We sell workshop machines to makers and repairers of power transformers and reactors. They now wind heavy coils on converted lathes, and we want to offer them a horizontal coil winding machine.

1. Volume is 40 machines a year. It is a mid-priced product: cost matters, but less than reliability.
2. It turns coils of up to 1,800 kg with their former, 1.4 m across and 850 mm long.
3. Customers' light formers, up to 200 kg wound, are bored for a 50 mm mandrel and must fit. Heavy formers may get new end plates.
4. Speed is adjustable up to at least 70 r/min, both ways. Heavy strip needs 1,000 N m at up to 25 r/min; fine wire needs 350 N m at 70 r/min.
5. Between layers the operator turns the coil freely by hand.
6. At rest, and in a power cut, the coil is held against 1,500 N m. It must still be possible to free it by hand without power.
7. Turns are counted to a tenth, both ways, and the count survives a power cut. The machine slows and stops at a preset count.
8. The conductor comes from a separate reel, and the operator guides it with both hands.
9. Mandrels up to 700 mm shorter than the longest must also fit. The far end takes customers' Morse 5 live centres, in line with the spindle within 0.3 mm.
10. The supply is 380 V, three-phase, 16 A.
11. Loose leads and controls aside, it fits within 3.25 x 0.9 m of floor and 1.8 m of height. The winding axis lies 900 to 1,100 mm above the floor.
12. It weighs at most 1.3 t and can be lifted whole with slings.
13. The drive is enclosed, and opening it for daily access stops the machine. There is an emergency stop.

**Design reasoning**

**What the coil asks of the machine**

1. *Loads.* I design for 2,000 kg, a little above the brief. Half of it is 9.81 kN at each end.
2. *Power.* 1,000 N m at 25 r/min and 350 N m at 70 r/min both come to about 2.6 kW. The power is modest, but the torque range is wide.

**Holding 2 t when the mandrel is only 50 mm thick**

3. *Two supports.* A coil hung from the spindle alone would leave the far end free for loading. Its middle would lie about 520 mm beyond the spindle's shoulder: 19.6 kN x 0.52 m = 10.2 kN m, or about 200 MPa of rotating bending in an 80 mm nose, before its keyseats. I use a tailstock.
4. *Light formers* are clamped between two nuts on a Tr50 x 8 mandrel of 42CrMo4 with a 41 mm core. 200 kg at the middle of the 1,120 mm span gives 550 N m and 81 MPa.
5. *Heavy formers* can't hang there: 2,000 kg at mid-span would give about 810 MPa. Their new head plate sits on the 250 mm rim of the socket plate instead, and a stub on their new tail plate runs on the live centre, with the mandrel taken out. A nut at the mandrel's very end would bear their tail at 350 N m and 52 MPa, but only on a mandrel cut to each former's length; a longer one could bend and let the coil fall. The stub is 80 mm thick and 70 mm long: 9.81 kN x 0.07 m = 0.69 kN m, or 14 MPa. Its 190 mm flange sits in a recess 5 mm deep in the tail plate, which takes the weight, and four M10 bolts hold it against tipping with at most 2.5 kN each.
6. *Torque into the former.* Two M16 bolts on a 210 mm circle drive the head plate. At the brake's 1,800 N m each carries 8.6 kN in shear if friction is ignored. The mandrel itself is driven by a 55 mm square.
7. *Spindle.* It is 42CrMo4 in taper roller bearings, 80 mm bore in front and 70 mm behind. The coil's half load acts 125 mm ahead of the front bearing: 1.2 kN m, about 25 MPa.

**Wide torque range from a 16 A supply**

8. *One ratio or two.* At 18:1 alone, 1,000 N m would need 62 N m from the motor: an 11 kW size with an inverter to match, for 2.6 kW of work. At 50:1 alone, 70 r/min would mean 3,500 r/min at the motor, where pull-out torque falls to about a sixth and little reserve is left. I choose a 4 kW, 1,440 r/min motor on an inverter and two gear ranges.
9. *The chain of ratios.* Belts 100:200, gears 36:36 or 19:53, gears 20:60 and a chain 19:57 give 18:1 or 50.2:1. At 90% efficiency that is 429 N m at 80 r/min or 1,198 N m at 28.7 r/min.
10. *Chain for the last step.* It bridges the 370 mm of height between gearbox and spindle. At 1,198 N m it pulls 1,198 / 0.173 = 6.9 kN, so I take duplex 12B-2 with an adjustable idler.
11. *Shifting.* A splined gear slides between two wheels, with neutral between them. The ends of the change gears' teeth are pointed, so they wedge into mesh at rest. A plunger locks the lever, and its switch passes the run command only in the two ranges.
12. *Cooling.* The motor has a separately driven fan, because a fan on its shaft would hardly blow when the machine winds slowly.

**A brake that holds in neutral**

13. On the motor, a brake would let go in neutral. On the spindle it would have to hold the full torque. The layshaft is always geared 9:1 to the spindle, so a spring-set 200 N m brake there holds 1,800 N m in every lever position. In neutral the pedal lifts the brake for turning by hand. A hand release on the far side does so without power.

**Loading and the tailstock**

14. The mandrel must move 52 mm to leave its socket, and the centre reaches 21 mm into it. A quill stroke of 100 mm covers both. A handwheel moves it 5 mm a turn.
15. The tailstock slides 800 mm on two T-slotted rails 510 mm apart. The centre's load tips it about its front edge: 9.9 kN x 0.222 m / 0.34 m = 6.5 kN, or 3.2 kN for each of the two rear M16 bolts.

**Counting and stopping**

16. A ten-tooth disc on the spindle passes two sensors set a quarter pitch out of step, which give tenths and direction. The counter calls a creep speed before the preset, then stops the drive. A hold-to-run foot switch leaves both hands free.

**How it is made at 40 a year**

- Bed, headstock and tailstock are welded from S235 plate and sections, with S355 bearing bosses and barrel. They are stress-relieved, and ways and bores are machined after welding. At 40 a year this avoids large casting patterns.
- Gear case and cover are full-mould iron castings. They are dowelled together before their bearing seats are finished, and stay a pair.
- Change gears are hobbed from 20MnCr5 and case-hardened, since they meet end-on.
- Caps, drive flange, socket plate and tail stub are turned from C45.
- Doors, pod and electrical box are folded DC01 sheet with welded corners.
- Bought: motor, brake, inverter, belts, chain, idler, bearings, seals, live centre, latch, switchgear and foot switch.

**Order of assembly**

1. Weld, machine and paint the frames; bolt the headstock to the bed on two dowels.
2. Press in the bearing cups, hang the large sprocket from its lug under the roof, and pass the spindle through it.
3. Fit rear cone, sleeve, caps and seals, and only then the lock nuts, which are larger than the rear seal's lip.
4. Fit drive flange, socket plate and count disc.
5. Build the gearbox with its brake outside; slide it in on ledges from the end door, and fit the chain.
6. Slide in the motor on its plate; fit and tension the belts.
7. Build the tailstock, put in the mandrel, and push the tailstock up. Bolt the tail stub to the deck, where it is kept.
8. Fit pod and electrical box, wire, close the hatches, hang the doors and test.

**Check against the brief**

1. Volume: the processes suit 40 a year. Price: not costed; that must be done before release. Reliability: not shown; the lives of bearings, gears and chain have to be worked out.
2. Coil: not met until heavy formers have their new head and tail plates and are checked for carrying the coil between rim and stub: 19.6 kN x 0.9 m / 4 = 4.4 kN m at the middle. The stub comes with the machine. The mandrel built here can't stand in for the stub: it ends 1,164 mm from the former's head end, so with the load 36 mm inside it is about 280 mm too long for an 850 mm former. The rail tops lie 840 mm under the axis, against a coil radius of 700 mm. The live centre carries 9.9 kN across its axis, which its 60 degree point turns into up to 9.9 x tan 30° = 5.7 kN along it, and must be rated for both together.
3. Light formers: met at 200 kg, with 550 N m against the 750 N m of rotating bending that the threaded mandrel bears; the nuts can stand more than 900 mm apart.
4. Speed and torque: met at the spindle, 80 r/min, 1,198 N m up to 28.7 r/min and 429 N m in the high range. A light former takes only about 150 N m from its nuts; more needs a bolted head plate. That misses the 350 N m for fine wire on customers' own light formers: a driver arm on the socket plate must grip them by their side and turn them both ways. Its strength, its hold at 1,500 N m and the bending that its one-sided push adds to the mandrel have to be worked out.
5. Turning by hand: possible in neutral with the pedal down, but how freely isn't shown. The drag of seals, chain and layshaft, the last felt ninefold, has to be worked out and measured. The gear lever is on the far side and the operator has to walk round to it; the buyer must be asked whether it has to move to the front.
6. Holding: met for a bolted former, 1,800 N m, with a hand release. A light former is held only as far as its nuts grip, until it has the driver arm.
7. Count: in tenths both ways and kept without power, but turns made by hand during a power cut aren't counted. That stays open: counter and sensors need backup power, unless the buyer agrees to correct the count by hand. The exact stopping point is to be tested.
8. Hands free: met.
9. Short mandrels: met, 800 mm of travel. Morse 5: met. Alignment: to be tested with a bar along the whole travel.
10. Supply: met; the machine draws about 11 A, and its motor takes 8.8 A from the inverter.
11. Size: met, about 2,915 x 811 x 1,617 mm, axis at 1,000 mm.
12. Mass: within the 1,300 kg by estimate, about 1,100 kg without oil, to be weighed. Bars through three tubes in the bed take the slings. These need a spreader to stay clear of the electrical box, and the lift is to be tested.
13. Guarding: met; the end door has an interlock, and the service hatches are screwed on. The pod has a latching emergency stop.

**Trade-offs and what they leave open**

- The machine has two load limits, about 250 kg between the mandrel's nuts and 2,000 kg on the rim. The data plate must show both, but it won't keep 2 t off the nuts: the new tail plate of heavy formers must have a seat for the stub instead of a bore, so that none fits the mandrel. The former has to be checked for carrying the coil without it.
- The nuts alone pass only about 150 N m, an estimate to be tested. For light formers this is a miss, not a trade-off, until they have the driver arm.
- The turning coil is open, which is why the pedal is hold-to-run. That alone doesn't settle the hazard: how far the coil runs on, and what guard or speed limit it needs, must be worked out before release.
- The machine must be anchored to the floor.
- Gear case and cover, and drive flange and socket plate, can be replaced only in pairs.

I haven't put the driver arm into the model below yet. It must be in it before release: without the arm light formers miss their torque and their hold.

design.py (build123d, millimetres) builds the pieces and their assembly, and ends with product, the parts list, where each made piece names the folder of its shop programs. Its other words: bodies: what moves as one, the first standing still; joins: how the copies of a body hold; joints: a tree, each at 0 in the pose drawn; after: joints that move first; stops: copies that meet at the end of a range; loops: pins that close a linkage; couples: gears, screws, belts and cables; followers: pushed along until they touch; springs: their two ends; cables: drawn only; order: each copy with the way it comes from, and how far; show: about six seconds of the product at work; stands: false if it is held, hung or bolted down; mounted: what a wall, door or bench holds; along: threaded on before the wire is fixed; yearly: how many are made in a year; spec: the ratings, loads, sizes and flows of such a product; turn: leaves its place by turning; drives: what moves each axis; tools: tool points with their payload; harnesses: wires and cables with their ends, holds and runs, cut to length; fills: oil, gas, sand, potting or vacuum in a vessel, not drawn; tolerances: datums, sizes and fits that matter, by piece. Part 1 of 8:

FILE: design.py
"""Horizontal transformer coil winder: 2 t, 4 kW, 0 to 80 r/min in two ranges.

x runs along the bed from the headstock's outer end, the operator stands at -y.
Plates lie on their own XY plane, round pieces stand on their own Z axis, keyways face +X.
"""

from functools import cache
from math import acos, asin, atan2, copysign, cos, degrees, dist, hypot, radians, sin, sqrt, tan

from build123d import *

AXIS_Z = 1000
SIDES = (-1, 1)
SLIP = 0.03  # off a shaft under a keyed hub, or a spigot
PRESS = 0.015  # on a shaft under a bearing ring, at the top of k6
HUB_PRESS = 0.03  # on a shaft under a keyed hub that drives and brakes the coil, p6
TWO_KEYS = (0, 180)
FRONT_CONE_PRESS, REAR_CONE_PRESS, CUP_PRESS = 0.04, 0.03, 0.045  # on the spindle under the cones, at the top of n6 and m6; off the seat of a cup, P7
RUN = 0.04  # off a shaft that slides or turns
FACING_STOCK = 5  # on faces that are milled after welding
RELIEF_W, RELIEF_UNDER, RELIEF_R = 2.5, 0.6, 1  # grinding relief before a shoulder: width, off the diameter, and radius
CENTRE_HOLE_D = 6
EDGE_BREAK = 0.3  # on cut edges that a hand meets; plates that the tumbler doesn't take are deburred by hand
DRAFT = tan(radians(2))  # on sand castings

# Bed
BED_L, BED_W = 2720, 570
SIDE_Y = BED_W / 2
TAB_L, TAB_W, TAB_T, TAB_OUT = 130, 80, 25, 70
TAB_X0, TAB_PITCH, ANCHOR_SLOT_L, ANCHOR_SLOT_W = 310, 1075, 32, 18  # for M16 anchors
END_HOLE_Y, END_HOLE_Z, END_HOLE_D = 65, 48, 10
CHANNEL_H, CHANNEL_W, CHANNEL_T = 100, 50, 6
DECK_T, DECK_EDGE_R = 10, 1.5
DECK_Z = TAB_T + CHANNEL_H + DECK_T
RIB_XS = [TAB_X0 + k * TAB_PITCH / 2 for k in range(5)]
LIFT_D, LIFT_TUBE_D, LIFT_XS, LIFT_Z = 65, 75, (145, 745, 2330), 80
WAY_T, PAD_W = 25, 90
WAY_Z = DECK_Z + WAY_T
PAD_Y = SIDE_Y - PAD_W / 2
RAIL_X0, RAIL_L, RAIL_W = 1520, 1180, 60
RAIL_Y = SIDE_Y - RAIL_W / 2
SLOT_W, SLOT_ROOM_W, SLOT_ROOM_H = 18, 30, 12  # throat and head room of T-slot 18, DIN 650
T_NUT_L, T_NUT_NECK, TAIL_TRAVEL = 60, SLOT_W - 0.3, 800
STOP_L, STOP_PLAY, STOP_SCREW_Z, STOP_SCREWS = BED_L - RAIL_X0 - RAIL_L, 0.5, 17, [(0, s * 12) for s in SIDES]
SLOT_STOPS = [Pos(BED_L - STOP_L / 2, s * RAIL_Y) for s in SIDES]
SLOT_X0 = 1550

# Headstock shell
HEAD_L, HEAD_TOP, HEAD_EDGE_R = 860, 1310, 5
WALL_T, ROOF_T, PLATE_T = 8, 10, 20
INNER_W, INNER_L = BED_W - 2 * WALL_T, HEAD_L - PLATE_T
FLOOR_Z, ROOF_Z = WAY_Z + PLATE_T, HEAD_TOP - ROOF_T
HEAD_BOLT_XS = [HEAD_L / 2 + s * 300 for s in (-1, 1)]
HEAD_DOWEL_X, HEAD_DOWEL_D, HEAD_DOWEL_L = HEAD_L / 2, 12, 32  # keep the spindle in line with the rails
FLAP_W, FLAP_H, FLAP_T, FLAP_PIVOT_Z, FLAP_EDGE, FLAP_HOLE_D = 140, 135, 5, 270, 10, 8.4
HAND_HOLE_W, HAND_HOLE_H = 110, 70
POCKET_H, POCKET_D, POCKET_T = 78, 64, 3
DATA_W, DATA_H, DATA_T, DATA_Z = 420, 297, 1, 915
DATA_SCREWS = [(u * (DATA_W / 2 - 7), v * (DATA_H / 2 - 7)) for u in (-1, 1) for v in (-1, 1)]
LABEL_W, LABEL_H, LABEL_Y, LABEL_Z = 115, 58, 40, 683
EYE_X, EYE_BOSS_D, EYE_BOSS_H = HEAD_L / 2, 50, 20
SLING_LUG_X, SLING_LUG_W, SLING_LUG_DROP, SLING_HOLE_D = 472, 56, 26, 26
BULKHEAD_X, BULKHEAD_Z = 330, 875
BOSS_IN, BOSS_RIB_L, BOSS_RIB_T, BOSS_THREAD_L, GREASE_ROOM = 40, 75, 10, 20, 6
STRIP_W, STRIP_T = 30, 8
HATCH_X, HATCH_Z, HATCH_W, HATCH_H, HATCH_R, HATCH_PLAY = 640, 430, 320, 260, 20, 1
HATCH_STRIP_W, HATCH_STRIP_U, HATCH_SCREW_U, HATCH_SCREW_V = 50, HATCH_W / 2 - 10, HATCH_W / 2 - 20, HATCH_H / 2 - 35
HATCH_SCREWS = [(s * HATCH_SCREW_U, t * HATCH_SCREW_V) for s in SIDES for t in SIDES]
TOP_HATCH_X, TOP_HATCH_Z, TOP_HATCH_W, TOP_HATCH_H = 560, 1210, 360, 150
TOP_COVER_W, TOP_COVER_H, TOP_COVER_T, TOP_COVER_EDGE = TOP_HATCH_W + 50, TOP_HATCH_H + 20, 3, 12
TOP_HATCH_SCREWS = [(s * (TOP_COVER_W / 2 - TOP_COVER_EDGE), t * (TOP_COVER_H / 2 - 2 * TOP_COVER_EDGE)) for s in SIDES for t in SIDES]
CABLE_BAR_X, CABLE_BAR_Y, CABLE_BAR_W, CABLE_BAR_T = 568, 200, 20, 5
BRIDGE_L, BRIDGE_H, BRIDGE_T, TIE_BAR_W, TIE_BAR_L, TIE_BAR_OFF = 46, 14, 4, 12, 50, 26  # what cables are tied to
ROOF_WAY_XS, ROOF_WAY_Y, ROOF_WAY_Z = (150, 260, 420, 530), -70, 1260

# Doors
DOOR_T, DOOR_DEPTH = 2, 18
DOOR_W, DOOR_H = BED_W, ROOF_Z - FLOOR_Z + 2 * ROOF_T
DOOR_Z = (FLOOR_Z + ROOF_Z) / 2
DOOR_HINGE_DZ, DOOR_LOCK_U = 320, 214
HINGE_R, HINGE_L, HINGE_FLAG, HINGE_SETBACK, HINGE_PIN_D = 6, 35, 20, 7, 6
HINGE_CLIP, HINGE_CLIP_Z, HINGE_PIN_L = (4, 9, 0.7), HINGE_L + 0.3, HINGE_L + 4  # DIN 6799: groove, outside, thickness
LOCK_GRIP = DOOR_DEPTH + STRIP_T
JAMB_Y, INTERLOCK_Y, INTERLOCK_Z = (INNER_W - STRIP_W) / 2, -258, 1100
SENSOR_HOLE, SENSOR_L, MAGNET_D, MAGNET_T, MAGNET_GAP = 12.5, 55, 20, 6, 2
MAGNET_AT = (-INTERLOCK_Y, INTERLOCK_Z - DOOR_Z)
DEVICE_HOLE = 22.5  # IEC 60947-5-1, 22 mm devices

# Spindle
FRONT_BEARING = (80, 140, 35.25, 33, 28)  # ISO 355, 32216: bore, outside, width, cone, cup
REAR_BEARING = (70, 125, 33.25, 31, 27)  # ISO 355, 32214
FRONT_BOSS_D, REAR_BOSS_D, REAR_BOSS_X = 200, 190, 320
FRONT_CUP_X, REAR_CUP_X = 817, 362  # the cups' shoulders
FRONT_CONE_X, REAR_CONE_X = FRONT_CUP_X + FRONT_BEARING[2], REAR_CUP_X - REAR_BEARING[2]
FRONT_CAP_D, FRONT_CAP_T, FRONT_CAP_CIRCLE = 200, 20, 174
REAR_CAP_D, REAR_CAP_T, REAR_CAP_CIRCLE = 185, 16, 160
SPINDLE_CAP_SCREWS, CAP_SPIGOT, CAP_GRIP, NIPPLE_AT = 6, 5, 10, (7, 30)
NIPPLE_SEAT_D, NIPPLE_SUNK, NIPPLE_THREAD_L, GREASE_WAY_D = 10, 1, 8, 3
GREASE_PORT_D, GREASE_PORT_IN, GREASE_PORT_L = 3.5, 3.5, CAP_SPIGOT + NIPPLE_AT[0] + 2
FRONT_SEAL, REAR_SEAL = (100, 125, 12), (90, 110, 12)  # DIN 3760
RETAINER_X, RETAINER_T, RETAINER_DRAW = 936, 10, 0.1  # it springs so far against the flange before it seats on the nose
SPINDLE_X0, LOCK_NUT_X, COLLAR_X1, SPINDLE_X1 = 270, 300, 873, RETAINER_X - RETAINER_DRAW
LOCK_NUT_D, LOCK_NUT_T, LOCK_NUT_PITCH, SPINDLE_THREAD_X = 92, 12, 2, 304  # KM14, M70 x 2
NOSE_D, NOSE_KEY_L, NOSE_THREAD_L, COUNT_THREAD_L = 80, 56, 34, 14
NOSE_KEY_X = (COLLAR_X1 + RETAINER_X) / 2
FLANGE_D, FLANGE_HUB_D, FLANGE_RECESS_D = 250, 130, 100
FLANGE_X0, FLANGE_X1, SOCKET_FACE_X, SOCKET_X1 = 932, 952, 968, 998
SOCKET_HUB_D, SOCKET_CIRCLE, SOCKET_SUNK, SQUARE, SQUARE_R, SQUARE_TURN = 155, 190, 8, 55, 3, 45
SOCKET_DOWELS, SOCKET_DOWEL_D, SOCKET_DOWEL_IN, SOCKET_DOWEL_OUT = [polar(SOCKET_CIRCLE / 2, a) for a in (45, 225)], 12, FLANGE_X1 - FLANGE_X0, 10  # carry the torque
DRIVER_CIRCLE = 210
DRIVER_HOLES = [polar(DRIVER_CIRCLE / 2, 112.5 + a) for a in (0, 180)]  # M16, for the bolts that drive a heavy former
SOCKET_SCREW_X, SOCKET_SCREW_L, SOCKET_SCREW_FREE, SOCKET_SCREW_SUNK = (SOCKET_FACE_X + SOCKET_X1) / 2, 50, 25, 2
COUNT_D, COUNT_T, COUNT_TEETH, COUNT_CIRCLE, SENSOR_R = 200, 4, 10, 45, 85
SENSOR_GAP = 1.2  # within the assured range of a flush M12 sensor, IEC 60947-5-2
SENSOR_SPREAD = 1.25 * 360 / COUNT_TEETH  # a quarter pitch out of step, for the direction
SENSORS = [(s * SENSOR_R * sin(radians(SENSOR_SPREAD / 2)), SENSOR_R * cos(radians(SENSOR_SPREAD / 2))) for s in (-1, 1)]
SENSOR_POSTS, SENSOR_POST_L = [(s * 35, 135) for s in SIDES], 84
SENSOR_PLATE_W, SENSOR_PLATE_H, SENSOR_PLATE_T, SENSOR_PLATE_RISE = 105, 92, 4, 106
SENSOR_PLATE_X = BULKHEAD_X - SENSOR_POST_L - SENSOR_PLATE_T

# Mandrel
MANDREL_D, MANDREL_PITCH, MANDREL_CORE, MANDREL_ROOT_W, CREST_BREAK = 50, 8, 41, 2.7, 0.25  # Tr50 x 8, ISO 2904
MANDREL_X0, MANDREL_X1 = RETAINER_X + RETAINER_T, 2118
MANDREL_SQUARE_L, MANDREL_COLLAR_D, MANDREL_COLLAR_END = 46, 54, 75
MANDREL_L, MANDREL_HEAD_D, MANDREL_FLATS, MANDREL_CHAMFER = MANDREL_X1 - MANDREL_X0, 72, SQUARE - 0.2, 5
MANDREL_TURNS = 134
MANDREL_THREAD = (MANDREL_L - MANDREL_TURNS * MANDREL_PITCH, MANDREL_L)
PIN_HOLE_D, PIN_HOLE_Z, PIN_HOLES = 8, 36, (45, 225)  # for a pin spanner
MANDREL_NUT_D, MANDREL_NUT_L, MANDREL_NUT_XS = 80, 60, (1500, 1900)
CENTRE_MOUTH_D, CENTRE_PILOT_D, CENTRE_PILOT_L = 24, 8, 25
STUB_D, STUB_L, STUB_FLANGE_D, STUB_FLANGE_T, STUB_BOLTS, STUB_X = 80, 70, 190, 20, (140, 4, 45), 1200  # bolts: circle, count, first angle; STUB_X: its place on the deck

# Gearbox; its own sizes count from the middle of the split face
GEARBOX_X, GEARBOX_Z, GEARBOX_BASE = 310, 630, 120
MODULE, BACKLASH, TOOTH_CHAMFER, HUB_FILLET = 3, 0.12, 1.5, 2
ROOT_FLAT, ROOT_FILLET_H = 1.5, 1.2  # as the hob's rounded tip leaves a gap
POINTING_DEPTH, POINTING_END = 5.2, 1.5  # of the 90 degree vee in each gap of a change gear, and where it ends above the root
HIGH_TEETH, LOW_TEETH, FINAL_TEETH = (36, 36), (19, 53), (20, 60)
INPUT_Y = 130
LAY_Y = INPUT_Y - MODULE * sum(HIGH_TEETH) / 2
OUTPUT_Y = LAY_Y - MODULE * sum(FINAL_TEETH) / 2
ROOM_X, ROOM_Y, ROOM_UP, ROOM_DOWN, CASE_WALL = 80, 200, 105, 106, 10
CASE_X, CASE_Y, CASE_FLANGE_T, CASE_BEAM_H = 110, 225, 14, 40
CASE_BOLTS = [(s * 100, y) for s, first in zip(SIDES, (-205, -175)) for y in (first, -35, 78, 192)]
CASE_DOWELS = [(60, -217), (-60, 217)]
CASE_FEET = [(s * 120, t * 170) for s in (-1, 1) for t in (-1, 1)]
SKID, SKID_Y, SKID_NOTCH, CASE_THREAD_L, CASE_SEAT_D, CAP_THREAD_L, DOWEL_D = (272, 80, 22), 185, 29, 24, 18, 17, 8
BEARING_X, GEAR_CAP_T, GEAR_CAP_FLOOR, CAP_GASKET_T, CAP_END_PLAY = 82, 10, -2, 0.5, 0.2
INPUT_BEARING, LAY_BEARING, OUTPUT_BEARING = (25, 62, 17), (35, 72, 17), (45, 85, 19)  # 6305, 6207, 6209
INPUT_SEAL, LAY_SEAL, OUTPUT_SEAL = (25, 40, 7), (35, 47, 7), (45, 62, 8)  # DIN 3760
GEAR_SHAFTS = [(INPUT_Y, INPUT_BEARING), (LAY_Y, LAY_BEARING), (OUTPUT_Y, OUTPUT_BEARING)]
CAP_CIRCLE_OVER, CAP_RIM_OVER = 18, 36  # over the bearing's outside
GEAR_FACE, FINAL_FACE, PINION_FACE, SHIFT, WHEEL_X = 25, 40, 44, 56, 48  # WHEEL_X: inner faces of the layshaft's wheels
GROOVE_W, GROOVE_D, SLIDING_GEAR_L = 14, 48, 90
SPLINE = (6, 28, 32, 7)  # ISO 14: count, root, tip, width
SPLINE_FLOOR, SPLINE_PLAY = 13.4, 0.12  # from the axis to the flat between two splines; off their width
LAY_SEAT_D, OUTPUT_SEAT_D, INPUT_END_D, OUTPUT_END_D = 40, 50, 20, 40
LAY_SHOULDER, LAY_HUB_D, LAY_HUB_L, OUTPUT_HUB_D, OUTPUT_HUB_L = 26, 60, 52, 72, 65
PULLEY_SHOULDER, SPROCKET_SHOULDER, SPROCKET_HUB_D, SPROCKET_HUB_L = -140, 135, 80, 70
LAY_KEY_L, OUTPUT_KEY_L, PULLEY_KEY_L, SPROCKET_KEY_L = 45, 56, 40, 63
LAY_KEY_X, OUTPUT_KEY_X = LAY_SHOULDER + LAY_HUB_L / 2 + 1, (FINAL_FACE - OUTPUT_HUB_L) / 2
FORK_RAIL_D, FORK_RAIL_Z, FORK_RAIL_L, FORK_BLOCK_L, FORK_BLOCK_H = 16, 82, 206, 40, 36
FORK_X, FORK_T, FORK_BACK, FORK_NOSE = WHEEL_X - GROOVE_W / 2, GROOVE_W - 0.3, 44, 56
FORK_W, FORK_TIP, FORK_THROAT, FORK_SLOT_W, FORK_SLOT_DEPTH = GROOVE_D + 20, 10, GROOVE_D + 0.4, 12.1, 11
RAIL_SCREW_X, RAIL_BOSS_R, RAIL_PLUG_L, RAIL_PLUG_PRESS = FORK_RAIL_L / 2 - 6, 20, 5, 0.1
DETENT_BALL_D, DETENT_DEPTH, DETENT_SPRING_L, DETENT_THREAD_L = 8, 1.5, 18, 15
NOTCHES = [FORK_X - k * SHIFT / 2 for k in range(3)]  # high, neutral, low
DETENT_R = FORK_RAIL_D / 2 - DETENT_DEPTH + DETENT_BALL_D / 2
CRANK_R, CRANK_W, CRANK_T, CRANK_PIN_D, CRANK_PIN_L = 56, 24, 10, 12, 22
CRANK_SWING = degrees(asin(SHIFT / 2 / CRANK_R))
CRANK_STOP_D, CRANK_STOP_L = 8, 20
CRANK_STOPS = [polar(CRANK_R, 90 + s * (CRANK_SWING + degrees(asin((CRANK_W + CRANK_STOP_D) / 2 / CRANK_R)))) for s in (1, -1)]
SHIFT_X, SHIFT_Z, SHIFT_SHAFT_D = FORK_X - SHIFT / 2, 33, 16
SEAL_LEAD_L, SEAL_LEAD_ANGLE = 3, 14  # lead-in for the shift shaft's O-ring; the cutter is one degree flatter than ISO 3601-2
SEAL_LEAD_D = SHIFT_SHAFT_D + 2 * SEAL_LEAD_L * tan(radians(SEAL_LEAD_ANGLE))
CRANK_Y, SHIFT_PIN_Y, SHIFT_PIN_D, SHIFT_END_Y = ROOM_Y - 0.5 - CRANK_T, 236, 6, 245
LEVER_HUB_Y0, LEVER_HUB_Y1, LEVER_HUB_BORE_L = CASE_Y + 0.5, 370, 22
GLASS_AT, DRAIN_AT, BREATHER_AT, CASE_EYE_AT = (-180, -26), (-100, -97), (-45, -40), (65, 0)
CASE_EARTH_AT, CASE_EARTH_BOSS_D, CASE_EARTH_THREAD_L = (192, -48), 20, 14
PORT_D, PORT_PITCH, PORT_BOSS, PORT_BOSS_D = 16, 1.5, 4, 30
PORT_X, BREATHER_Z = (room + CASE_WALL + PORT_BOSS for room in (ROOM_X, ROOM_UP))
DRAIN_PIPE_L, DRAIN_PIPE_D, DRAIN_PIPE_BORE, DRAIN_STUD_L, DRAIN_THREAD_L, DRAIN_FLATS, DRAIN_FLAT_L = 170, 25, 9, 13, 12, 22, 16
BEARER, BEARER_T, BEARER_X = 60, 8, 78
BEARER_HOLES = [(x - BEARER_X, y) for x, y in CASE_FEET if x > 0]
LEDGE_L, LEDGE_W, LEDGE_T = 2 * BEARER_X, 90, 10
LEDGE_XS = (GEARBOX_X - LEDGE_L - BEARER, GEARBOX_X)
END_WASHER_T, END_THREAD_L = {8: 6, 10: 8, 12: 10}, {8: 20, 12: 28}  # by the thread in the shaft's end
# Rest angles at which the teeth of both ranges stand before their gaps
LAY_TURN = -LOW_TEETH[0] * 180 / HIGH_TEETH[0] / (LOW_TEETH[1] - LOW_TEETH[0])
INPUT_TURN = 180 / HIGH_TEETH[0] - LAY_TURN
OUTPUT_TURN = (180 - FINAL_TEETH[0] * LAY_TURN) / FINAL_TEETH[1]

# Latch of the gear lever; its switch changes over only in the deep holes of the two ranges
INDEX_D, INDEX_W, INDEX_Y, INDEX_HOLE_D, INDEX_DEPTHS = 60, 20, 315, 8.5, (9, 3.5, 9)
LATCH_LUG, LATCH_SEAT, LATCH_THREAD_L, LATCH_BODY_L, LATCH_FLATS = (50, 30, 20), 53, 22, 30, 19  # LATCH_SEAT: under the lever's axis
LATCH_D, LATCH_PITCH, LATCH_PIN_D, LATCH_STROKE, LATCH_LEAD, LATCH_WAY_X, LATCH_WAY_Z = 16, 1.5, 8, 7, 20, 465, 625

# Spring-set brake on the layshaft; the layshaft is always geared to the spindle, so the brake holds in neutral too
BRAKE_D, BRAKE_L, BRAKE_BORE, BRAKE_SCREWS, ARMATURE_T, BRAKE_GAP = 217, 86, 75, (196, 6, 30), 14, 0.4  # screws: circle, count, first angle
ROTOR_D, ROTOR_T, BRAKE_HUB_D, BRAKE_HUB_L, BRAKE_SEAT_D, BRAKE_KEY_L = 174, 13, 55, 52, 30, 45
HOUSING_L, HOUSING_FLANGE_T, HOUSING_NECK_D, HOUSING_BORE, HOUSING_FLARE = 134, 14, 54, 38, 18
HOUSING_STOCK, HOUSING_SEAT_D, HOUSING_SEAT_W = 3, 70, 6  # the seat of the cap's bolts is turned with a blade
BRAKE_X = CASE_X + CAP_GASKET_T + HOUSING_L
BRAKE_KEY_X, LAY_TRACK_END, LAY_SHANK_D = BRAKE_X + BRAKE_HUB_L / 2 + 1, CASE_X + GEAR_CAP_T, 34.5
# Oil that passes the seal leaves the shaft at two grooves, gathers in a chamber of the housing and drips into the chain's tray
LEAK_ROOM_D, LEAK_ROOM_END, LEAK_HOLE_D, LEAK_HOLE_Z = 44, 42, 8, 36
THROWER_R, THROWER_FLOOR_D, THROWER_XS = 4, LAY_SHANK_D - 3, [CASE_X + CAP_GASKET_T + z for z in (20, 32)]
# The brake's hand release; its lever slants down and out through the hatch cover
RELEASE_Z, RELEASE_DIP, RELEASE_SWING, RELEASE_SEAT, RELEASE_PLAY, BRAKE_LEAD_Z = 62, 18, 6, 170, 4, 38
YOKE_R, YOKE_T, YOKE_W, YOKE_NECK_D, YOKE_PIN_D, YOKE_COLLAR_D = BRAKE_D / 2 + 2.5, 5, 24, 22, 10, 16

# Chain drive, ISO 606 12B-2
CHAIN_PITCH, ROLLER_D, CHAIN_INNER, CHAIN_ROWS, CHAIN_PLATE_H, CHAIN_W, TOOTH_W = 19.05, 12.07, 11.68, 19.46, 16, 39, 10.8
SPROCKET_TEETH, CHAIN_LINKS = (19, 57), 82
CHAIN_SETBACK = 20  # from a sprocket's back face to the middle of the chain
SPROCKET_X = GEARBOX_X + SPROCKET_SHOULDER
CHAIN_X = SPROCKET_X + CHAIN_SETBACK
CHAIN_WHEEL_L, CHAIN_WHEEL_HUB_D, CHAIN_WHEEL_BORE, CHAIN_WHEEL_KEY_L, CHAIN_WHEEL_SCREW = 80, 120, 72, 70, 60
WEB_HOLE_D, WEB_HOLES = 60, (220, 6, 30)  # circle, count, first angle
TOOTH_H, TOOTH_RELIEF, SEAT_PLAY = 6.5, 2, 0.15
IDLER_TEETH, IDLER_Y, IDLER_Z, CHAIN_TAKE_UP, IDLER_SLACK = 15, -130, 775, 45, 6  # its travel takes up 3% of the chain
IDLER_BOLT, IDLER_SLOT_W, IDLER_SLEEVE_D, IDLER_COLLAR_D, IDLER_OUT = 20, 21, 32, 50, 25  # IDLER_OUT: from the middle of the chain to the bar
IDLER_BAR_H, IDLER_BAR_T = 60, 20
CHAIN_JACK_GAP, CHAIN_JACK_L = 10, 90


# Drip feed for the chain, which runs at up to 1.45 m/s
OILER_OUT, OILER_Y, OILER_Z, OILER_LUG = 32, 150, 880, (50, 30, 20)
OIL_PORT_D, OIL_PORT_PITCH, OIL_PORT_L, UNION_L, UNION_SOCKET = 10, 1, 8, 20, 12
OIL_PIPE_D, OIL_PIPE_WALL, OIL_PIPE_R, OIL_PIPE_DROPS, OIL_PIPE_FALL, OIL_PIPE_TURN = 6, 1, 15, (60, 30), 3, -38
DRIP_W, DRIP_L, DRIP_H, DRIP_T, DRIP_SCREW_Y, DRIP_SCREW_Z = 160, 370, 28, 1.5, 120, 18

# Motor, IEC 112M on feet, and SPA belt drive, ISO 4183
PULLEY_DS, BELTS, GROOVE_PITCH, PULLEY_W, PULLEY_RIM, PULLEY_WEB = (100, 200), 3, 15, 50, 2.75, 14
BELT_X = GEARBOX_X + PULLEY_SHOULDER - PULLEY_W / 2
MOTOR_H, MOTOR_SHAFT_D, MOTOR_SHAFT_L, MOTOR_FOOT_T, MOTOR_KEY_L = 112, 28, 60, 14, 50
MOTOR_HOLES_ALONG, MOTOR_HOLES_ACROSS, MOTOR_SETBACK = 140, 190, 70
MOTOR_FRAME_R, MOTOR_FRAME_L = 96, 310
COWL_R, COWL_L, COWL_T, FAN_Z, FAN_D, FAN_W, FAN_MOTOR_D, FAN_MOTOR_L, FAN_SHAFT_D = 110, 140, 1, 40, 190, 30, 64, 66, 8
FAN_BOX_W, FAN_BOX_R, FAN_BOX_Z, COWL_LAP, COWL_SCREW_IN, COWL_THREAD_L = 50, 135, 95, 35, 20, 14
MOTOR_BOX_L, MOTOR_ENTRY, MOTOR_ENTRY_L, MOTOR_CABLE_D = 90, (-138, 15), 10, 10.1
CONTROL_CABLE_D = 5.7
MOTOR_ENTRY_Z = -MOTOR_SETBACK - (MOTOR_HOLES_ALONG + MOTOR_BOX_L) / 2
MOTOR_X, MOTOR_Y, MOTOR_Z = BELT_X + MOTOR_SHAFT_L / 2, -73, FLOOR_Z + PLATE_T + MOTOR_H
MOTOR_PLATE_X, MOTOR_PLATE_L, MOTOR_PLATE_W = MOTOR_X + MOTOR_SETBACK + MOTOR_HOLES_ALONG / 2, 252, 320
MOTOR_BOLTS = [(s * MOTOR_HOLES_ALONG / 2, t * MOTOR_HOLES_ACROSS / 2) for s in (-1, 1) for t in (-1, 1)]
MOTOR_PLATE_BOLTS, MOTOR_SLOT_W, BELT_TAKE_UP = [(s * 104, t * 92) for s in (-1, 1) for t in (-1, 1)], 15, 40
JACK_GAP, JACK_T, JACK_H, JACK_SCREW_L, JACK_BLOCK_W, JACK_BLOCK_H = BELT_TAKE_UP, 20, 12, 110, 50, 30
JACK_Y = MOTOR_Y + MOTOR_PLATE_W / 2 + JACK_GAP

# Tailstock
FOOT_L, FOOT_T, FOOT_BOLT_DX = 390, 20, 145
TAIL_X, FOOT_Z = BED_L - FOOT_L / 2, WAY_Z + FOOT_T
FOOT_BOLTS = [(s * FOOT_BOLT_DX, t * RAIL_Y) for s in (-1, 1) for t in (-1, 1)]
GUIDE_KEY_L, GUIDE_KEY_H, GUIDE_KEY_SUNK, GUIDE_KEY_SCREW_DX, GUIDE_KEY_HEAD_SUNK, GUIDE_KEY_THREAD_L = 160, 14, 4, 50, 6, 10
GUIDE_KEY_SCREW_Z = GUIDE_KEY_SUNK - GUIDE_KEY_H + GUIDE_KEY_HEAD_SUNK
VENT_D = 20
COLUMN_L, COLUMN_W, COLUMN_T, COLUMN_R = 220, 140, 8, 12
GUSSET_T, GUSSET_H, GUSSET_W, GUSSET_TIP = 20, 340, 200, 30
BARREL_D, BARREL_X0, BARREL_X1 = 150, 2335, 2725
BARREL_L = BARREL_X1 - BARREL_X0
QUILL_D, QUILL_L, QUILL_X0, QUILL_STROKE, QUILL_COLLAR_D, QUILL_COLLAR_L = 80, 380, 2220, 100, 86, 12
MORSE_D, MORSE_L, MORSE_TAPER = 44.399, 129.5, 0.05263  # Morse 5, DIN 228
CENTRE_D, CENTRE_L, CENTRE_NECK, POINT_D = 90, 57, 6.5, 40
FEED_D, FEED_PITCH = 24, 5  # Tr24 x 5 left hand
FEED_X0 = QUILL_X0 + MORSE_L + QUILL_STROKE  # at the end of the stroke its tip pushes the centre out
FEED_NUT_D, FEED_NUT_L, FEED_NUT_FLANGE_T, FEED_NUT_CIRCLE, FEED_NUT_SUNK = 40, 32, 12, 57, 7
THRUST_BEARING = (20, 35, 10)  # 51104
FEED_BUSH, FEED_END_PLAY, WIPER = (20, 23, 10), 0.15, (80, 90, 7)
WIPER_SUNK = 3  # clear of the quill's collar when the centre is pushed out
WIPER_SEAT_L = WIPER_SUNK + WIPER[2]
BARREL_NIPPLES, BARREL_THREAD_L, QUILL_THREAD_L = (60, 355), 18, 14
END_CAP_L, END_CAP_CIRCLE, END_CAP_SUNK = 33, 115, 8
THRUST_XS = (BARREL_X1 + 3, BARREL_X1 + END_CAP_L - 9)
WHEEL_HUB_X, WHEEL_HUB_L, WHEEL_BORE, WHEEL_KEY_L, WHEEL_KEY_Z = THRUST_XS[1] + THRUST_BEARING[2] + FEED_END_PLAY, 22, 16, 16, 10
FEED_TIP_L, FEED_NECK_D, FEED_COLLAR, FEED_SEAT = 15, 18, THRUST_XS[0] - FEED_X0, WHEEL_HUB_X - FEED_X0  # along the screw
FEED_THREAD_END, FEED_L = FEED_COLLAR - 20, FEED_SEAT + WHEEL_HUB_L + 20
WHEEL_D, WHEEL_RIM_D, WHEEL_DISH, HANDLE_D, HANDLE_L, HANDLE_R = 180, 18, 27, 16, 88, 77
HANDLE_SEAT, HANDLE_BOSS_D, HANDLE_BOSS_L, WHEEL_HUB_D = WHEEL_DISH + WHEEL_RIM_D / 2 + 1, 22, WHEEL_RIM_D + 2, 40
SPOKE_LINE = ((WHEEL_HUB_D / 2, 12.5), ((WHEEL_D - WHEEL_RIM_D) / 2, WHEEL_DISH))  # (radius, z) at hub and rim
LOCK_X, LOCK_SCREW_D, LOCK_PITCH, LOCK_PAD_L, LOCK_END_Y, LOCK_LEAN = 2476, 20, 2.5, 14, 132, 22
GUIDE_NUT_Y, GUIDE_SEAT_D, GUIDE_TIP_Y, GUIDE_SCREW_L = 73, 30, 35, 50
QUILL_GROOVE_W, QUILL_GROOVE_L, QUILL_GROOVE_DEPTH, QUILL_GROOVE_Z = 12.1, QUILL_STROKE + 26, 6, LOCK_X - QUILL_X0 - QUILL_STROKE / 2 + 3
QUILL_GROOVE_R, QUILL_BORE, MORSE_DEPTH, LOCK_THREAD_L = 0.5, 28, MORSE_L + 5.5, 25
LEVER_HUB_D, LEVER_D, LEVER_R, LEVER_SEAT, LEVER_SETBACK, KNOB_D, KNOB_FLAT = 32, 16, 194, 13, 13, 42, 18
LEVER_STUD_L, LEVER_THREAD_L, HANDLE_STUD_L, RUN_OUT_W = 17, 20, 16, 3.5

# Control pod; places on its face count from the middle
POD_X, POD_Z, POD_TURN = 640, 1397, 28
POD_W, POD_H, POD_D, POD_T = 215, 220, 160, 1.5
POST_D, POST_BORE, POST_FLANGE_D, POST_FLANGE_T, POST_CIRCLE, POST_SCREW_Z = 60, 40, 135, 12, 105, 1363
POD_FLOOR_W, POD_FLOOR_D, POD_FLOOR_T = 200, 140, 5
POD_FLOOR_TOP = POD_T + POD_FLOOR_T
POD_SWING, SPIGOT_L, SPIGOT_BORE = 45, 65, 28
SPIGOT_GROOVE, SPIGOT_GROOVE_W, SPIGOT_GROOVE_END_R, SPIGOT_GROOVE_REACH = 3, 10, 6, POD_SWING + 5.6
SPIGOT_GROOVE_R = POST_BORE / 2 - SPIGOT_GROOVE + SPIGOT_GROOVE_END_R
COUNTER_AT, COUNTER_W, COUNTER_H, BEZEL_T = (-41, 69), 108, 55, 7
WINDOW_AT, WINDOW_W, WINDOW_H, WINDOW_T = (6, 6), 70, 24, 2
COUNTER_KEYS = [(u, -15) for u in (-24, -8, 8, 24)]
COUNTER_SCREWS, DISPLAY_GAP, BOARD_T = [(s * 47, t * 20) for s in (-1, 1) for t in (-1, 1)], 4, 1.6
KEYPAD_AT, KEYPAD_W, KEYPAD_H, KEYPAD_SCREWS = (-41, -38), 76, 128, [(0, -50), (0, 50)]
BUTTON_U, BUTTON_PITCH = 72, 50
LAMP_DEPTH, RESET_STROKE, CONTACT_BLOCK = 45, 2.5, (30, 36, 45)
POD_LUG_W, POD_LUG_T = 16, 4
POD_LUG_V = POD_H / 2 - POD_T - POD_LUG_W / 2
POD_SCREW_U = 80
MAIN_BOARD_W, MAIN_BOARD_H, MAIN_BOARD_GAP, STANDOFF_D = 130, 100, 10, 4.2
MAIN_BOARD_SCREWS = [(s * (MAIN_BOARD_W / 2 - 5), t * (MAIN_BOARD_H / 2 - 5)) for s in (-1, 1) for t in (-1, 1)]
MAIN_BOARD_PLUGS = {"J1": (-40, -40), "J2": (-12, -40), "J3": (14, -40), "J4": (44, -40), "J5": (36, 42)}
DISPLAY_W, DISPLAY_H, DISPLAY_PLUG, BOARD_R, BOARD_HOLE_D = COUNTER_W - 4, COUNTER_H - 5, (-22, 19), 2, 3.2
DISPLAY_NETS = ["+5V", "GND", "CLK", "LOAD", "DIN", "KEY1", "KEY2", "KEY3", "KEY4"]

# Electrical box
BOX_W, BOX_H, BOX_D, BOX_T, BOX_X, BOX_Z = 400, 510, 137, 2, 598, 863
BOX_FRAME_W, BOX_FRAME_T, GASKET_W, GASKET_T, GASKET_GAP = 20, 4, 10, 6, 4
BOX_FACE_Y = SIDE_Y + BOX_D + GASKET_GAP + DOOR_DEPTH
BOX_X0, BOX_Z0 = BOX_X - BOX_W / 2, BOX_Z - BOX_H / 2
BOX_HINGE_Y, BOX_HINGE_DZ, BOX_LOCK_U = BOX_FACE_Y - DOOR_DEPTH - HINGE_SETBACK, 205, -148
PANEL_W, PANEL_H, PANEL_T, PANEL_RISE, PANEL_GAP = 340, 400, 4, 25, 6
PANEL_BOLTS = [(s * (PANEL_W / 2 - 15), t * (PANEL_H / 2 - 15)) for s in (-1, 1) for t in (-1, 1)]
CABLE_HOLES, CABLE_HOLE_D, LEAD_HOLE, LEAD_HOLE_D = [(-54, -210), (-6, -210)], 40, (-183, -33), 16
DIN_L, TERMINAL_RAIL_L, DIN_H, DIN_SCREW_U = 150, 210, 7.5, 69  # IEC 60715, 35 x 7.5
DUCT_W, DUCT_H, DUCT_T, FINGER_PITCH, FINGER_GAP, DUCT_SCREW_IN = 25, 60, 1.5, 10, 8, 30
RISER_U, DUCT_VS = -2.5, (185, 40, -105)
DIN_RAILS = [(-92, sum(DUCT_VS[:2]) / 2), (-92, sum(DUCT_VS[1:]) / 2), (-37, -162)]
# Ways of the terminal strip, by what leaves there
TERMINALS = {"mains": 4, "pedal": 4, "pod": 7, "stop": 6, "door": 4, "motor fan": 2, "latch": 3, "earth": 3, "brake": 3, "fan": 2}
TERMINAL_PITCH, TERMINAL_DEPTH = 5.2, 20
# Rail, place along it, width, height, depth and ways of each device
SWITCHGEAR = {"Main breaker": (0, -38, 54, 84, 70, 3), "Control breaker": (0, 8, 36, 84, 70, 2), "Contactor": (0, 50, 45, 78, 92, 7),
              "Power supply": (1, -42, 40, 86, 100, 4), "Safety relay": (1, 1, 45, 86, 112, 8), "Brake relay": (1, 38, 27, 78, 62, 4),
              "Brake rectifier": (1, 63.5, 22.5, 70, 60, 2), "Terminal strip": (2, 0, TERMINAL_PITCH * sum(TERMINALS.values()), 50, 42, sum(TERMINALS.values()))}
EARTH_STUD_L, EARTH_COLLAR, EARTH_LUG_T, EARTH_WASHER = 18, 2, 1.6, (6.4, 11, 0.7)
INVERTER_AT, INVERTER_SIZE, INVERTER_LUG, INVERTER_FEED_U = (88, 65), (140, 200, 135), 14, -45
SINK_W, SINK_ZS, SINK_BASE_T, SINK_FINS, SINK_FIN_T, SINK_FAN_D, SINK_FAN_L = 128, (3, 46), 5, 22, 2, 38, 20
SINK_L = INVERTER_SIZE[1] - 2 * INVERTER_LUG - SINK_FAN_L
# Where bundles leave the two upper rails and the terminals; the ducts' fingers are broken out there
RAIL_BUNDLES = [[RISER_U, *[DIN_RAILS[k][0] + u for rail, u, *_ in SWITCHGEAR.values() if rail == k]] for k in (0, 1)]
FIRST_TERMINAL = {name: sum(list(TERMINALS.values())[:k]) for k, name in enumerate(TERMINALS)}
TERMINAL_BUNDLES = [DIN_RAILS[2][0] + TERMINAL_PITCH * (FIRST_TERMINAL[name] + (ways - sum(TERMINALS.values())) / 2) for name, ways in TERMINALS.items()]
# Length and middle of each duct, and the bundles that enter it from below and from above
DUCTS = {"Top duct": (150, -65, RAIL_BUNDLES[0], []), "Middle duct": (150, -65, RAIL_BUNDLES[1], RAIL_BUNDLES[0]),
         "Bottom duct": (230, -35, TERMINAL_BUNDLES, [*RAIL_BUNDLES[1], INVERTER_AT[0] + INVERTER_FEED_U]), "Riser duct": (DUCT_VS[0] - DUCT_VS[1] - DUCT_W, RISER_U, [], [])}
DUCT_LAYOUT = [*[(name, v, 0) for name, v in zip(DUCTS, DUCT_VS)], *[("Riser duct", v, 90) for _, v in DIN_RAILS[:2]]]
INVERTER_SCREWS = [(s * 60, t * 93) for s in (-1, 1) for t in (-1, 1)]
FAN_U, FILTER_V, ISOLATOR_V, FILTER_CUT, FAN_DEPTH, FILTER_DEPTH = -132, 100, -110, 116, 40, 14
DOOR_FILTER_AT, DOOR_FILTER_CUT = (-80, 137), 177
SUPPLY_GLAND_U, PEDAL_GLAND_U, SUPPLY_CABLE_D = 135, 95, 14
BOX_MID_Y = SIDE_Y + BOX_D / 2
RESISTOR_X, RESISTOR_Z, RESISTOR_SCREW_DZ, RESISTOR_WAY_XS = 200, 1050, 125, (310, 235)
PEDAL_X, PEDAL_Y, PEDAL_L, PEDAL_PIVOT = 410, 370, 200, (170, 30)


# Places

WAYS = {"+x": Plane.YZ, "-x": Plane((0, 0, 0), (0, -1, 0), (-1, 0, 0)), "+y": Plane((0, 0, 0), (-1, 0, 0), (0, 1, 0)),
        "-y": Plane.XZ, "+z": Plane.XY, "-z": Plane((0, 0, 0), (1, 0, 0), (0, 0, -1))}
STANDING = (Align.CENTER, Align.CENTER, Align.MIN)
HANGING = (Align.CENTER, Align.CENTER, Align.MAX)


def at(way, x=0, y=0, z=0, turn=0):
    """A place whose Z axis points that way; on an upright face its Y axis points up."""
    return Pos(x, y, z) * WAYS[way].location * Rot(0, 0, turn)


def on_axis(x, way="+x", turn=0):
    return at(way, x, 0, AXIS_Z, turn)


def radial(r, z, angle=0):
    """A place on a round piece that looks outward, its X axis along the piece."""
    return Rot(0, 0, angle) * Plane((r, 0, z), (0, 0, 1), (1, 0, 0)).location


def polar(r, angle, centre=(0, 0)):
    return centre[0] + r * cos(radians(angle)), centre[1] + r * sin(radians(angle))


def bolt_circle(d, count, start=0):
    return [polar(d / 2, start + k * 360 / count) for k in range(count)]


def spread(place, points, z=0):
    return [place * Pos(u, v, z) for u, v in points]


# Features and sketches that many pieces share

PITCH = {3: 0.5, 4: 0.7, 5: 0.8, 6: 1, 8: 1.25, 10: 1.5, 12: 1.75, 16: 2, 20: 2.5}
CLEARANCE = {3: 3.4, 4: 4.5, 5: 5.5, 6: 6.6, 8: 9, 10: 11, 12: 13.5, 16: 17.5}
CAP_HEAD = {4: (7, 3), 5: (8.5, 4), 6: (10, 5), 8: (13, 6), 10: (16, 8), 12: (18, 10), 16: (24, 14)}  # ISO 4762: head, key
LOW_HEAD = {12: (18, 8, 7)}  # DIN 7984: head, key, height
HEX_HEAD = {8: (13, 5.3), 10: (16, 6.4), 12: (18, 7.5), 16: (24, 10), 20: (30, 12.5)}  # ISO 4017: flats, height
SUNK_HEAD = {8: (17.9, 5), 16: (33.6, 10)}  # ISO 10642: head, key
PAN_HEAD = {3: (5.6, 2.4), 4: (8, 3.1), 5: (9.5, 3.7)}  # ISO 7045: head, height
WASHER = {10: (10.5, 20, 2), 12: (13, 24, 2.5), 16: (17, 30, 3), 20: (21, 37, 3)}  # ISO 7089
SPRING_WASHER = {8: (8.1, 14.8, 2), 10: (10.2, 18.1, 2.2), 12: (12.2, 21.1, 2.5)}  # DIN 127 B, pressed flat
EYE = {8: (36, 20, 13), 10: (45, 25, 17), 16: (63, 35, 27)}  # DIN 580: outside, inside and collar, shank
KEY = {16: (5, 5, 3, 2.3, 0.3), 20: (6, 6, 3.5, 2.8, 0.3), 28: (8, 7, 4, 3.3, 0.3), 30: (8, 7, 4, 3.3, 0.3), 40: (12, 8, 5, 3.3, 0.5), 50: (14, 9, 5.5, 3.8, 0.5),
       72: (20, 12, 7.5, 4.9, 0.5), 80: (22, 14, 9, 5.4, 0.5)}  # DIN 6885 by shaft: width, height, depth in shaft, in hub; then the cutter's corner radius


def drill(places, d, depth):
    with Locations(*places):
        Cylinder(d / 2, depth, align=HANGING, mode=Mode.SUBTRACT)


def tap_blind(places, m, depth):
    """A blind thread, its core hole two pitches deeper."""
    core, core_depth = m - PITCH[m], depth + 2 * PITCH[m]
    drill(places, m, depth)
    drill(places, core, core_depth)


def counterbore(places, m, sunk, depth):
    drill(places, CLEARANCE[m], depth)
    drill(places, CAP_HEAD[m][0] + (2 if m > 6 else 1), sunk)


def countersink(places, m, depth):
    head = SUNK_HEAD[m][0]
    drill(places, CLEARANCE[m], depth)
    with Locations(*places):
        Cone(m / 2, head / 2, (head - m) / 2, align=HANGING, mode=Mode.SUBTRACT)


def block(xs, ys, zs, mode=Mode.ADD):
    with Locations((sum(xs) / 2, sum(ys) / 2, sum(zs) / 2)):
        Box(*(abs(b - a) for a, b in (xs, ys, zs)), mode=mode)


def outline(points, plane=Plane.XY):
    with BuildSketch(plane) as sketch:
        with BuildLine():
            Polyline(*points, close=True)
        make_face()
    return sketch.sketch


def half_section(*points):
    """A turned shape by its (radius, z) corners."""
    return outline(points, Plane.XZ)


def lands(start, *steps, edge=1, corner=0):
    """A turned shape from z = start, one (diameter, z of its end) a step. edge chamfers both ends and corner the shoulders, unless a step gives its own chamfer."""
    radii, zs, points = [0, *(step[0] / 2 for step in steps), 0], [start, *(step[1] for step in steps)], []
    for k, (d, _, *own) in enumerate(steps):
        for z, beside, inward in ((zs[k], radii[k], 1), (zs[k + 1], radii[k + 2], -1)):
            size = min(own[0] if own else corner if beside else edge, d / 2 - beside)
            points += [(d / 2 - size, z), (d / 2, z + inward * size)][::inward] if size > 0 else [(d / 2, z)]
    return half_section((0, start), *dict.fromkeys((round(r, 6), round(z, 6)) for r, z in points), (0, zs[-1]))


def turned(start, *steps, edge=1, mode=Mode.ADD):
    revolve(lands(start, *steps, edge=edge, corner=0.5), mode=mode)


def hardened_shaft(start, *steps, edge=1):
    """Turned, with a radius at the foot of each shoulder."""
    section = lands(start, *steps, edge=edge, corner=0.5)
    for (d, z, *_), (next_d, *_) in zip(steps, steps[1:]):
        foot, height = (min(d, next_d) / 2, 0, z), abs(next_d - d) / 2
        if height > RELIEF_R:
            section = section.face().fillet_2d(RELIEF_R if height >= 2 * RELIEF_R else RELIEF_R / 2, section.vertices().sort_by_distance(foot)[:1])
    revolve(section)


def seat_to(d, shoulder):
    """The steps of a ground seat that ends at a shoulder."""
    return (d, shoulder - RELIEF_W), (round(d) - RELIEF_UNDER, shoulder)


def seat_from(d, shoulder, end):
    return (round(d) - RELIEF_UNDER, shoulder + RELIEF_W), (d, end)


def run_out_d(m, pitch=None):
    """The floor of a thread's relief, DIN 76."""
    return round(m - 1.5 * (pitch or PITCH[m]), 1)


def lead_in(places, d, size=1):
    with Locations(*places):
        Cone(d / 2, d / 2 + size, size, align=HANGING, mode=Mode.SUBTRACT)


def plate_faces(plate):
    """Its two broad faces, the lower one first."""
    return plate.faces().sort_by(SortBy.AREA)[-2:].sort_by(Axis.Z)


def plate_rim(plate):
    """Its outline on both sides."""
    return [edge for face in plate_faces(plate) for edge in face.outer_wire().edges()]


def cut_outs(plate):
    """The edges of its vents and openings on both sides; round holes are filled by what goes in them."""
    return [edge for face in plate_faces(plate) for wire in face.inner_wires() if len(wire.edges()) > 1 for edge in wire.edges()]


def tray_rim(sheet):
    """The free edges of its flanges."""
    return sheet.edges().group_by(Axis.Z)[0]


def bore_through(d, z0, z1, edge=1):
    drill([(0, 0, z1)], d, z1 - z0)
    lead_in([at("-z", z=z0), at("+z", z=z1)], d, edge)


def centre_holes(*places, d=CENTRE_HOLE_D):
    with Locations(*places):
        Cone(0, d / 2, d / 2 / tan(radians(30)), align=HANGING, mode=Mode.SUBTRACT)

def trapezoid_sleeve(outer, core, pitch, groove_w, turns, edge):
    """The skin of a screw from z = 0, with a 30 degree helical groove that is groove_w wide at its floor, and broken crests; edge chamfers its far end."""
    flank = [(r, groove_w / 2 + (r - core / 2) * tan(radians(15))) for r in (core / 2, outer / 2 - CREST_BREAK)]
    half = [*flank, polar(1, 45, flank[-1])]
    with BuildPart() as groove:
        with BuildLine() as path:
            Helix(pitch, pitch, core / 2)
        sweep(half_section(*[(r, -w) for r, w in half], *half[::-1]), path.wire(), is_frenet=True)
    with BuildPart() as lead:
        Cylinder(outer / 2, pitch, align=STANDING, rotation=(0, 0, 90))
        Hole(core / 3)
        with Locations(*[(0, 0, k * pitch) for k in (-1, 0, 1)]):
            add(groove.part, mode=Mode.SUBTRACT)
    with BuildPart() as last:
        add(lead.part)
        revolve(half_section((outer / 2 - edge, pitch), (outer / 2 + 1, pitch), (outer / 2 + 1, pitch - edge - 1)), mode=Mode.SUBTRACT)
    return lead.solid().fuse(*[Pos(0, 0, k * pitch) * (lead if k < turns - 1 else last).solid() for k in range(1, turns)], glue=True)


def hexagon(flats, z=0):
    with BuildSketch(Plane.XY.offset(z)) as sketch:
        RegularPolygon(flats / 2, 6, major_radius=False)
    return sketch.sketch


def rounded(w, h, r, places=((0, 0),), z=0):
    with BuildSketch(Plane.XY.offset(z)) as sketch:
        with Locations(*places):
            RectangleRounded(w, h, r)
    return sketch.sketch


def slots(length, width, places=((0, 0),), angle=0, z=0):
    with BuildSketch(Plane.XY.offset(z)) as sketch:
        with Locations(*places):
            SlotOverall(length, width, rotation=angle)
    return sketch.sketch


def key_place(d, z, angle=0):
    return radial(d / 2 - KEY[d][2], z, angle)


def milled_groove(floor, length, width, depth, r):
    """Round-ended, along the X axis of the place on its floor."""
    with BuildPart() as groove:
        extrude(slots(length, width), depth)
        fillet(groove.edges().group_by(Axis.Z)[0], r)
    add(floor * groove.part, mode=Mode.SUBTRACT)


def keyseat(d, z, length, angles=(0,)):
    width, _, depth, _, r = KEY[d]
    for angle in angles:
        milled_groove(key_place(d, z, angle), length, width, depth, r)


def rounded_keyway(d, z=0):
    """The section of a keyway in a hub that is hardened."""
    width, _, _, depth, r = KEY[d]
    return rounded(d / 2 + depth, width, r, [(d / 4 + depth / 2, 0)], z)


def keyway(d, z0, z1, angles=(0,)):
    with Locations(*[radial(d / 2 + KEY[d][3], (z0 + z1) / 2, angle) for angle in angles]):
        Box(z1 - z0, KEY[d][0], d / 2, align=HANGING, mode=Mode.SUBTRACT)


def keyed_bore(d, z0, z1, angles=(0,)):
    bore_through(d, z0, z1)
    keyway(d, z0, z1, angles)


def tray(w, h, depth, t):
    """A sheet whose outer face lies at z = 0, four edges folded down on a radius of one thickness."""
    bend, seam = 2 * t, t + 0.2
    for plane, across, along in ((Plane.XZ, w, h), (Plane.YZ, h, w)):
        with BuildSketch(plane) as fold:
            Rectangle(across, depth, align=(Align.CENTER, Align.MAX))
            fillet(fold.vertices().group_by(Axis.Y)[-1], bend)
            with Locations((0, -t)):
                RectangleRounded(across - 2 * t, 2 * depth, t, align=(Align.CENTER, Align.MAX), mode=Mode.SUBTRACT)
        extrude(fold.sketch, along / 2 - bend, both=True)
        with BuildSketch(plane) as flanges:
            with Locations(*[(s * (across - t) / 2, -bend) for s in (-1, 1)]):
                Rectangle(t, depth - bend, align=(Align.CENTER, Align.MAX))
        extrude(flanges.sketch, along / 2 - seam, both=True)


def gear_outline(teeth, z):
    """Involute spur teeth of 20 degrees, one of them on +X."""
    pitch_r = MODULE * teeth / 2
    base_r, root_r, tip_r = pitch_r * cos(radians(20)), pitch_r - 1.25 * MODULE, pitch_r + MODULE

    def unwound(r):
        roll = sqrt(max(r * r / base_r ** 2 - 1, 0))
        return degrees(roll - atan2(roll, 1))

    half = 90 / teeth - degrees(BACKLASH / 2 / pitch_r) + unwound(pitch_r)
    form_r, foot = max(base_r, root_r + ROOT_FILLET_H), 180 / teeth - degrees(ROOT_FLAT / 2 / pitch_r)
    flank = [(r, half - unwound(r)) for r in (form_r + (tip_r - form_r) * k / 6 for k in range(7))]
    edges = []
    for k in range(teeth):
        middle = k * 360 / teeth
        rising, falling = (Edge.make_spline([Vector(polar(r, middle + s * a)) for r, a in flank]) for s in SIDES)
        fillets = [Edge.make_spline([side @ 0, Vector(polar(root_r, middle + s * foot))], [-(side % 0), Vector(polar(1, middle + s * (foot + 90)))])
                   for s, side in zip(SIDES, (rising, falling))]
        root = Edge.make_three_point_arc(*[polar(root_r, middle + a) for a in (foot, 180 / teeth, 360 / teeth - foot)])
        edges += [fillets[0], rising, Edge.make_three_point_arc(rising @ 1, polar(tip_r, middle), falling @ 1), falling, fillets[1], root]
    return Pos(0, 0, z) * Face(Wire(edges))


def sprocket_r(teeth):
    return CHAIN_PITCH / 2 / sin(radians(180 / teeth))


def chord_r(teeth):
    return sprocket_r(teeth) * cos(radians(180 / teeth))


def sprocket_outline(teeth, gap_angle, z):
    """Roller seats, and flanks struck from the next roller's centre; one gap lies at gap_angle."""
    seat_r, height, step = ROLLER_D / 2 + SEAT_PLAY, TOOTH_H + 0.5, 360 / teeth
    flank_r = CHAIN_PITCH - seat_r
    flank = [(chord_r(teeth) + t, sqrt(flank_r ** 2 - t * t) - CHAIN_PITCH / 2) for t in (0, height / 2, height)]
    flank = [(hypot(u, v), degrees(atan2(v, u))) for u, v in flank]
    edges = []
    for k in range(teeth):
        middle = gap_angle + (k + 0.5) * step
        rising, falling = ([polar(r, middle + s * a) for r, a in flank] for s in (-1, 1))
        seat = polar(sprocket_r(teeth) - seat_r, middle + step / 2), polar(flank[0][0], middle + step - flank[0][1])
        edges += [Edge.make_three_point_arc(*rising), Edge.make_three_point_arc(rising[-1], polar(flank[-1][0], middle), falling[-1]),
                  Edge.make_three_point_arc(*falling[::-1]), Edge.make_three_point_arc(falling[0], *seat)]
    return Pos(0, 0, z) * Face(Wire(edges))
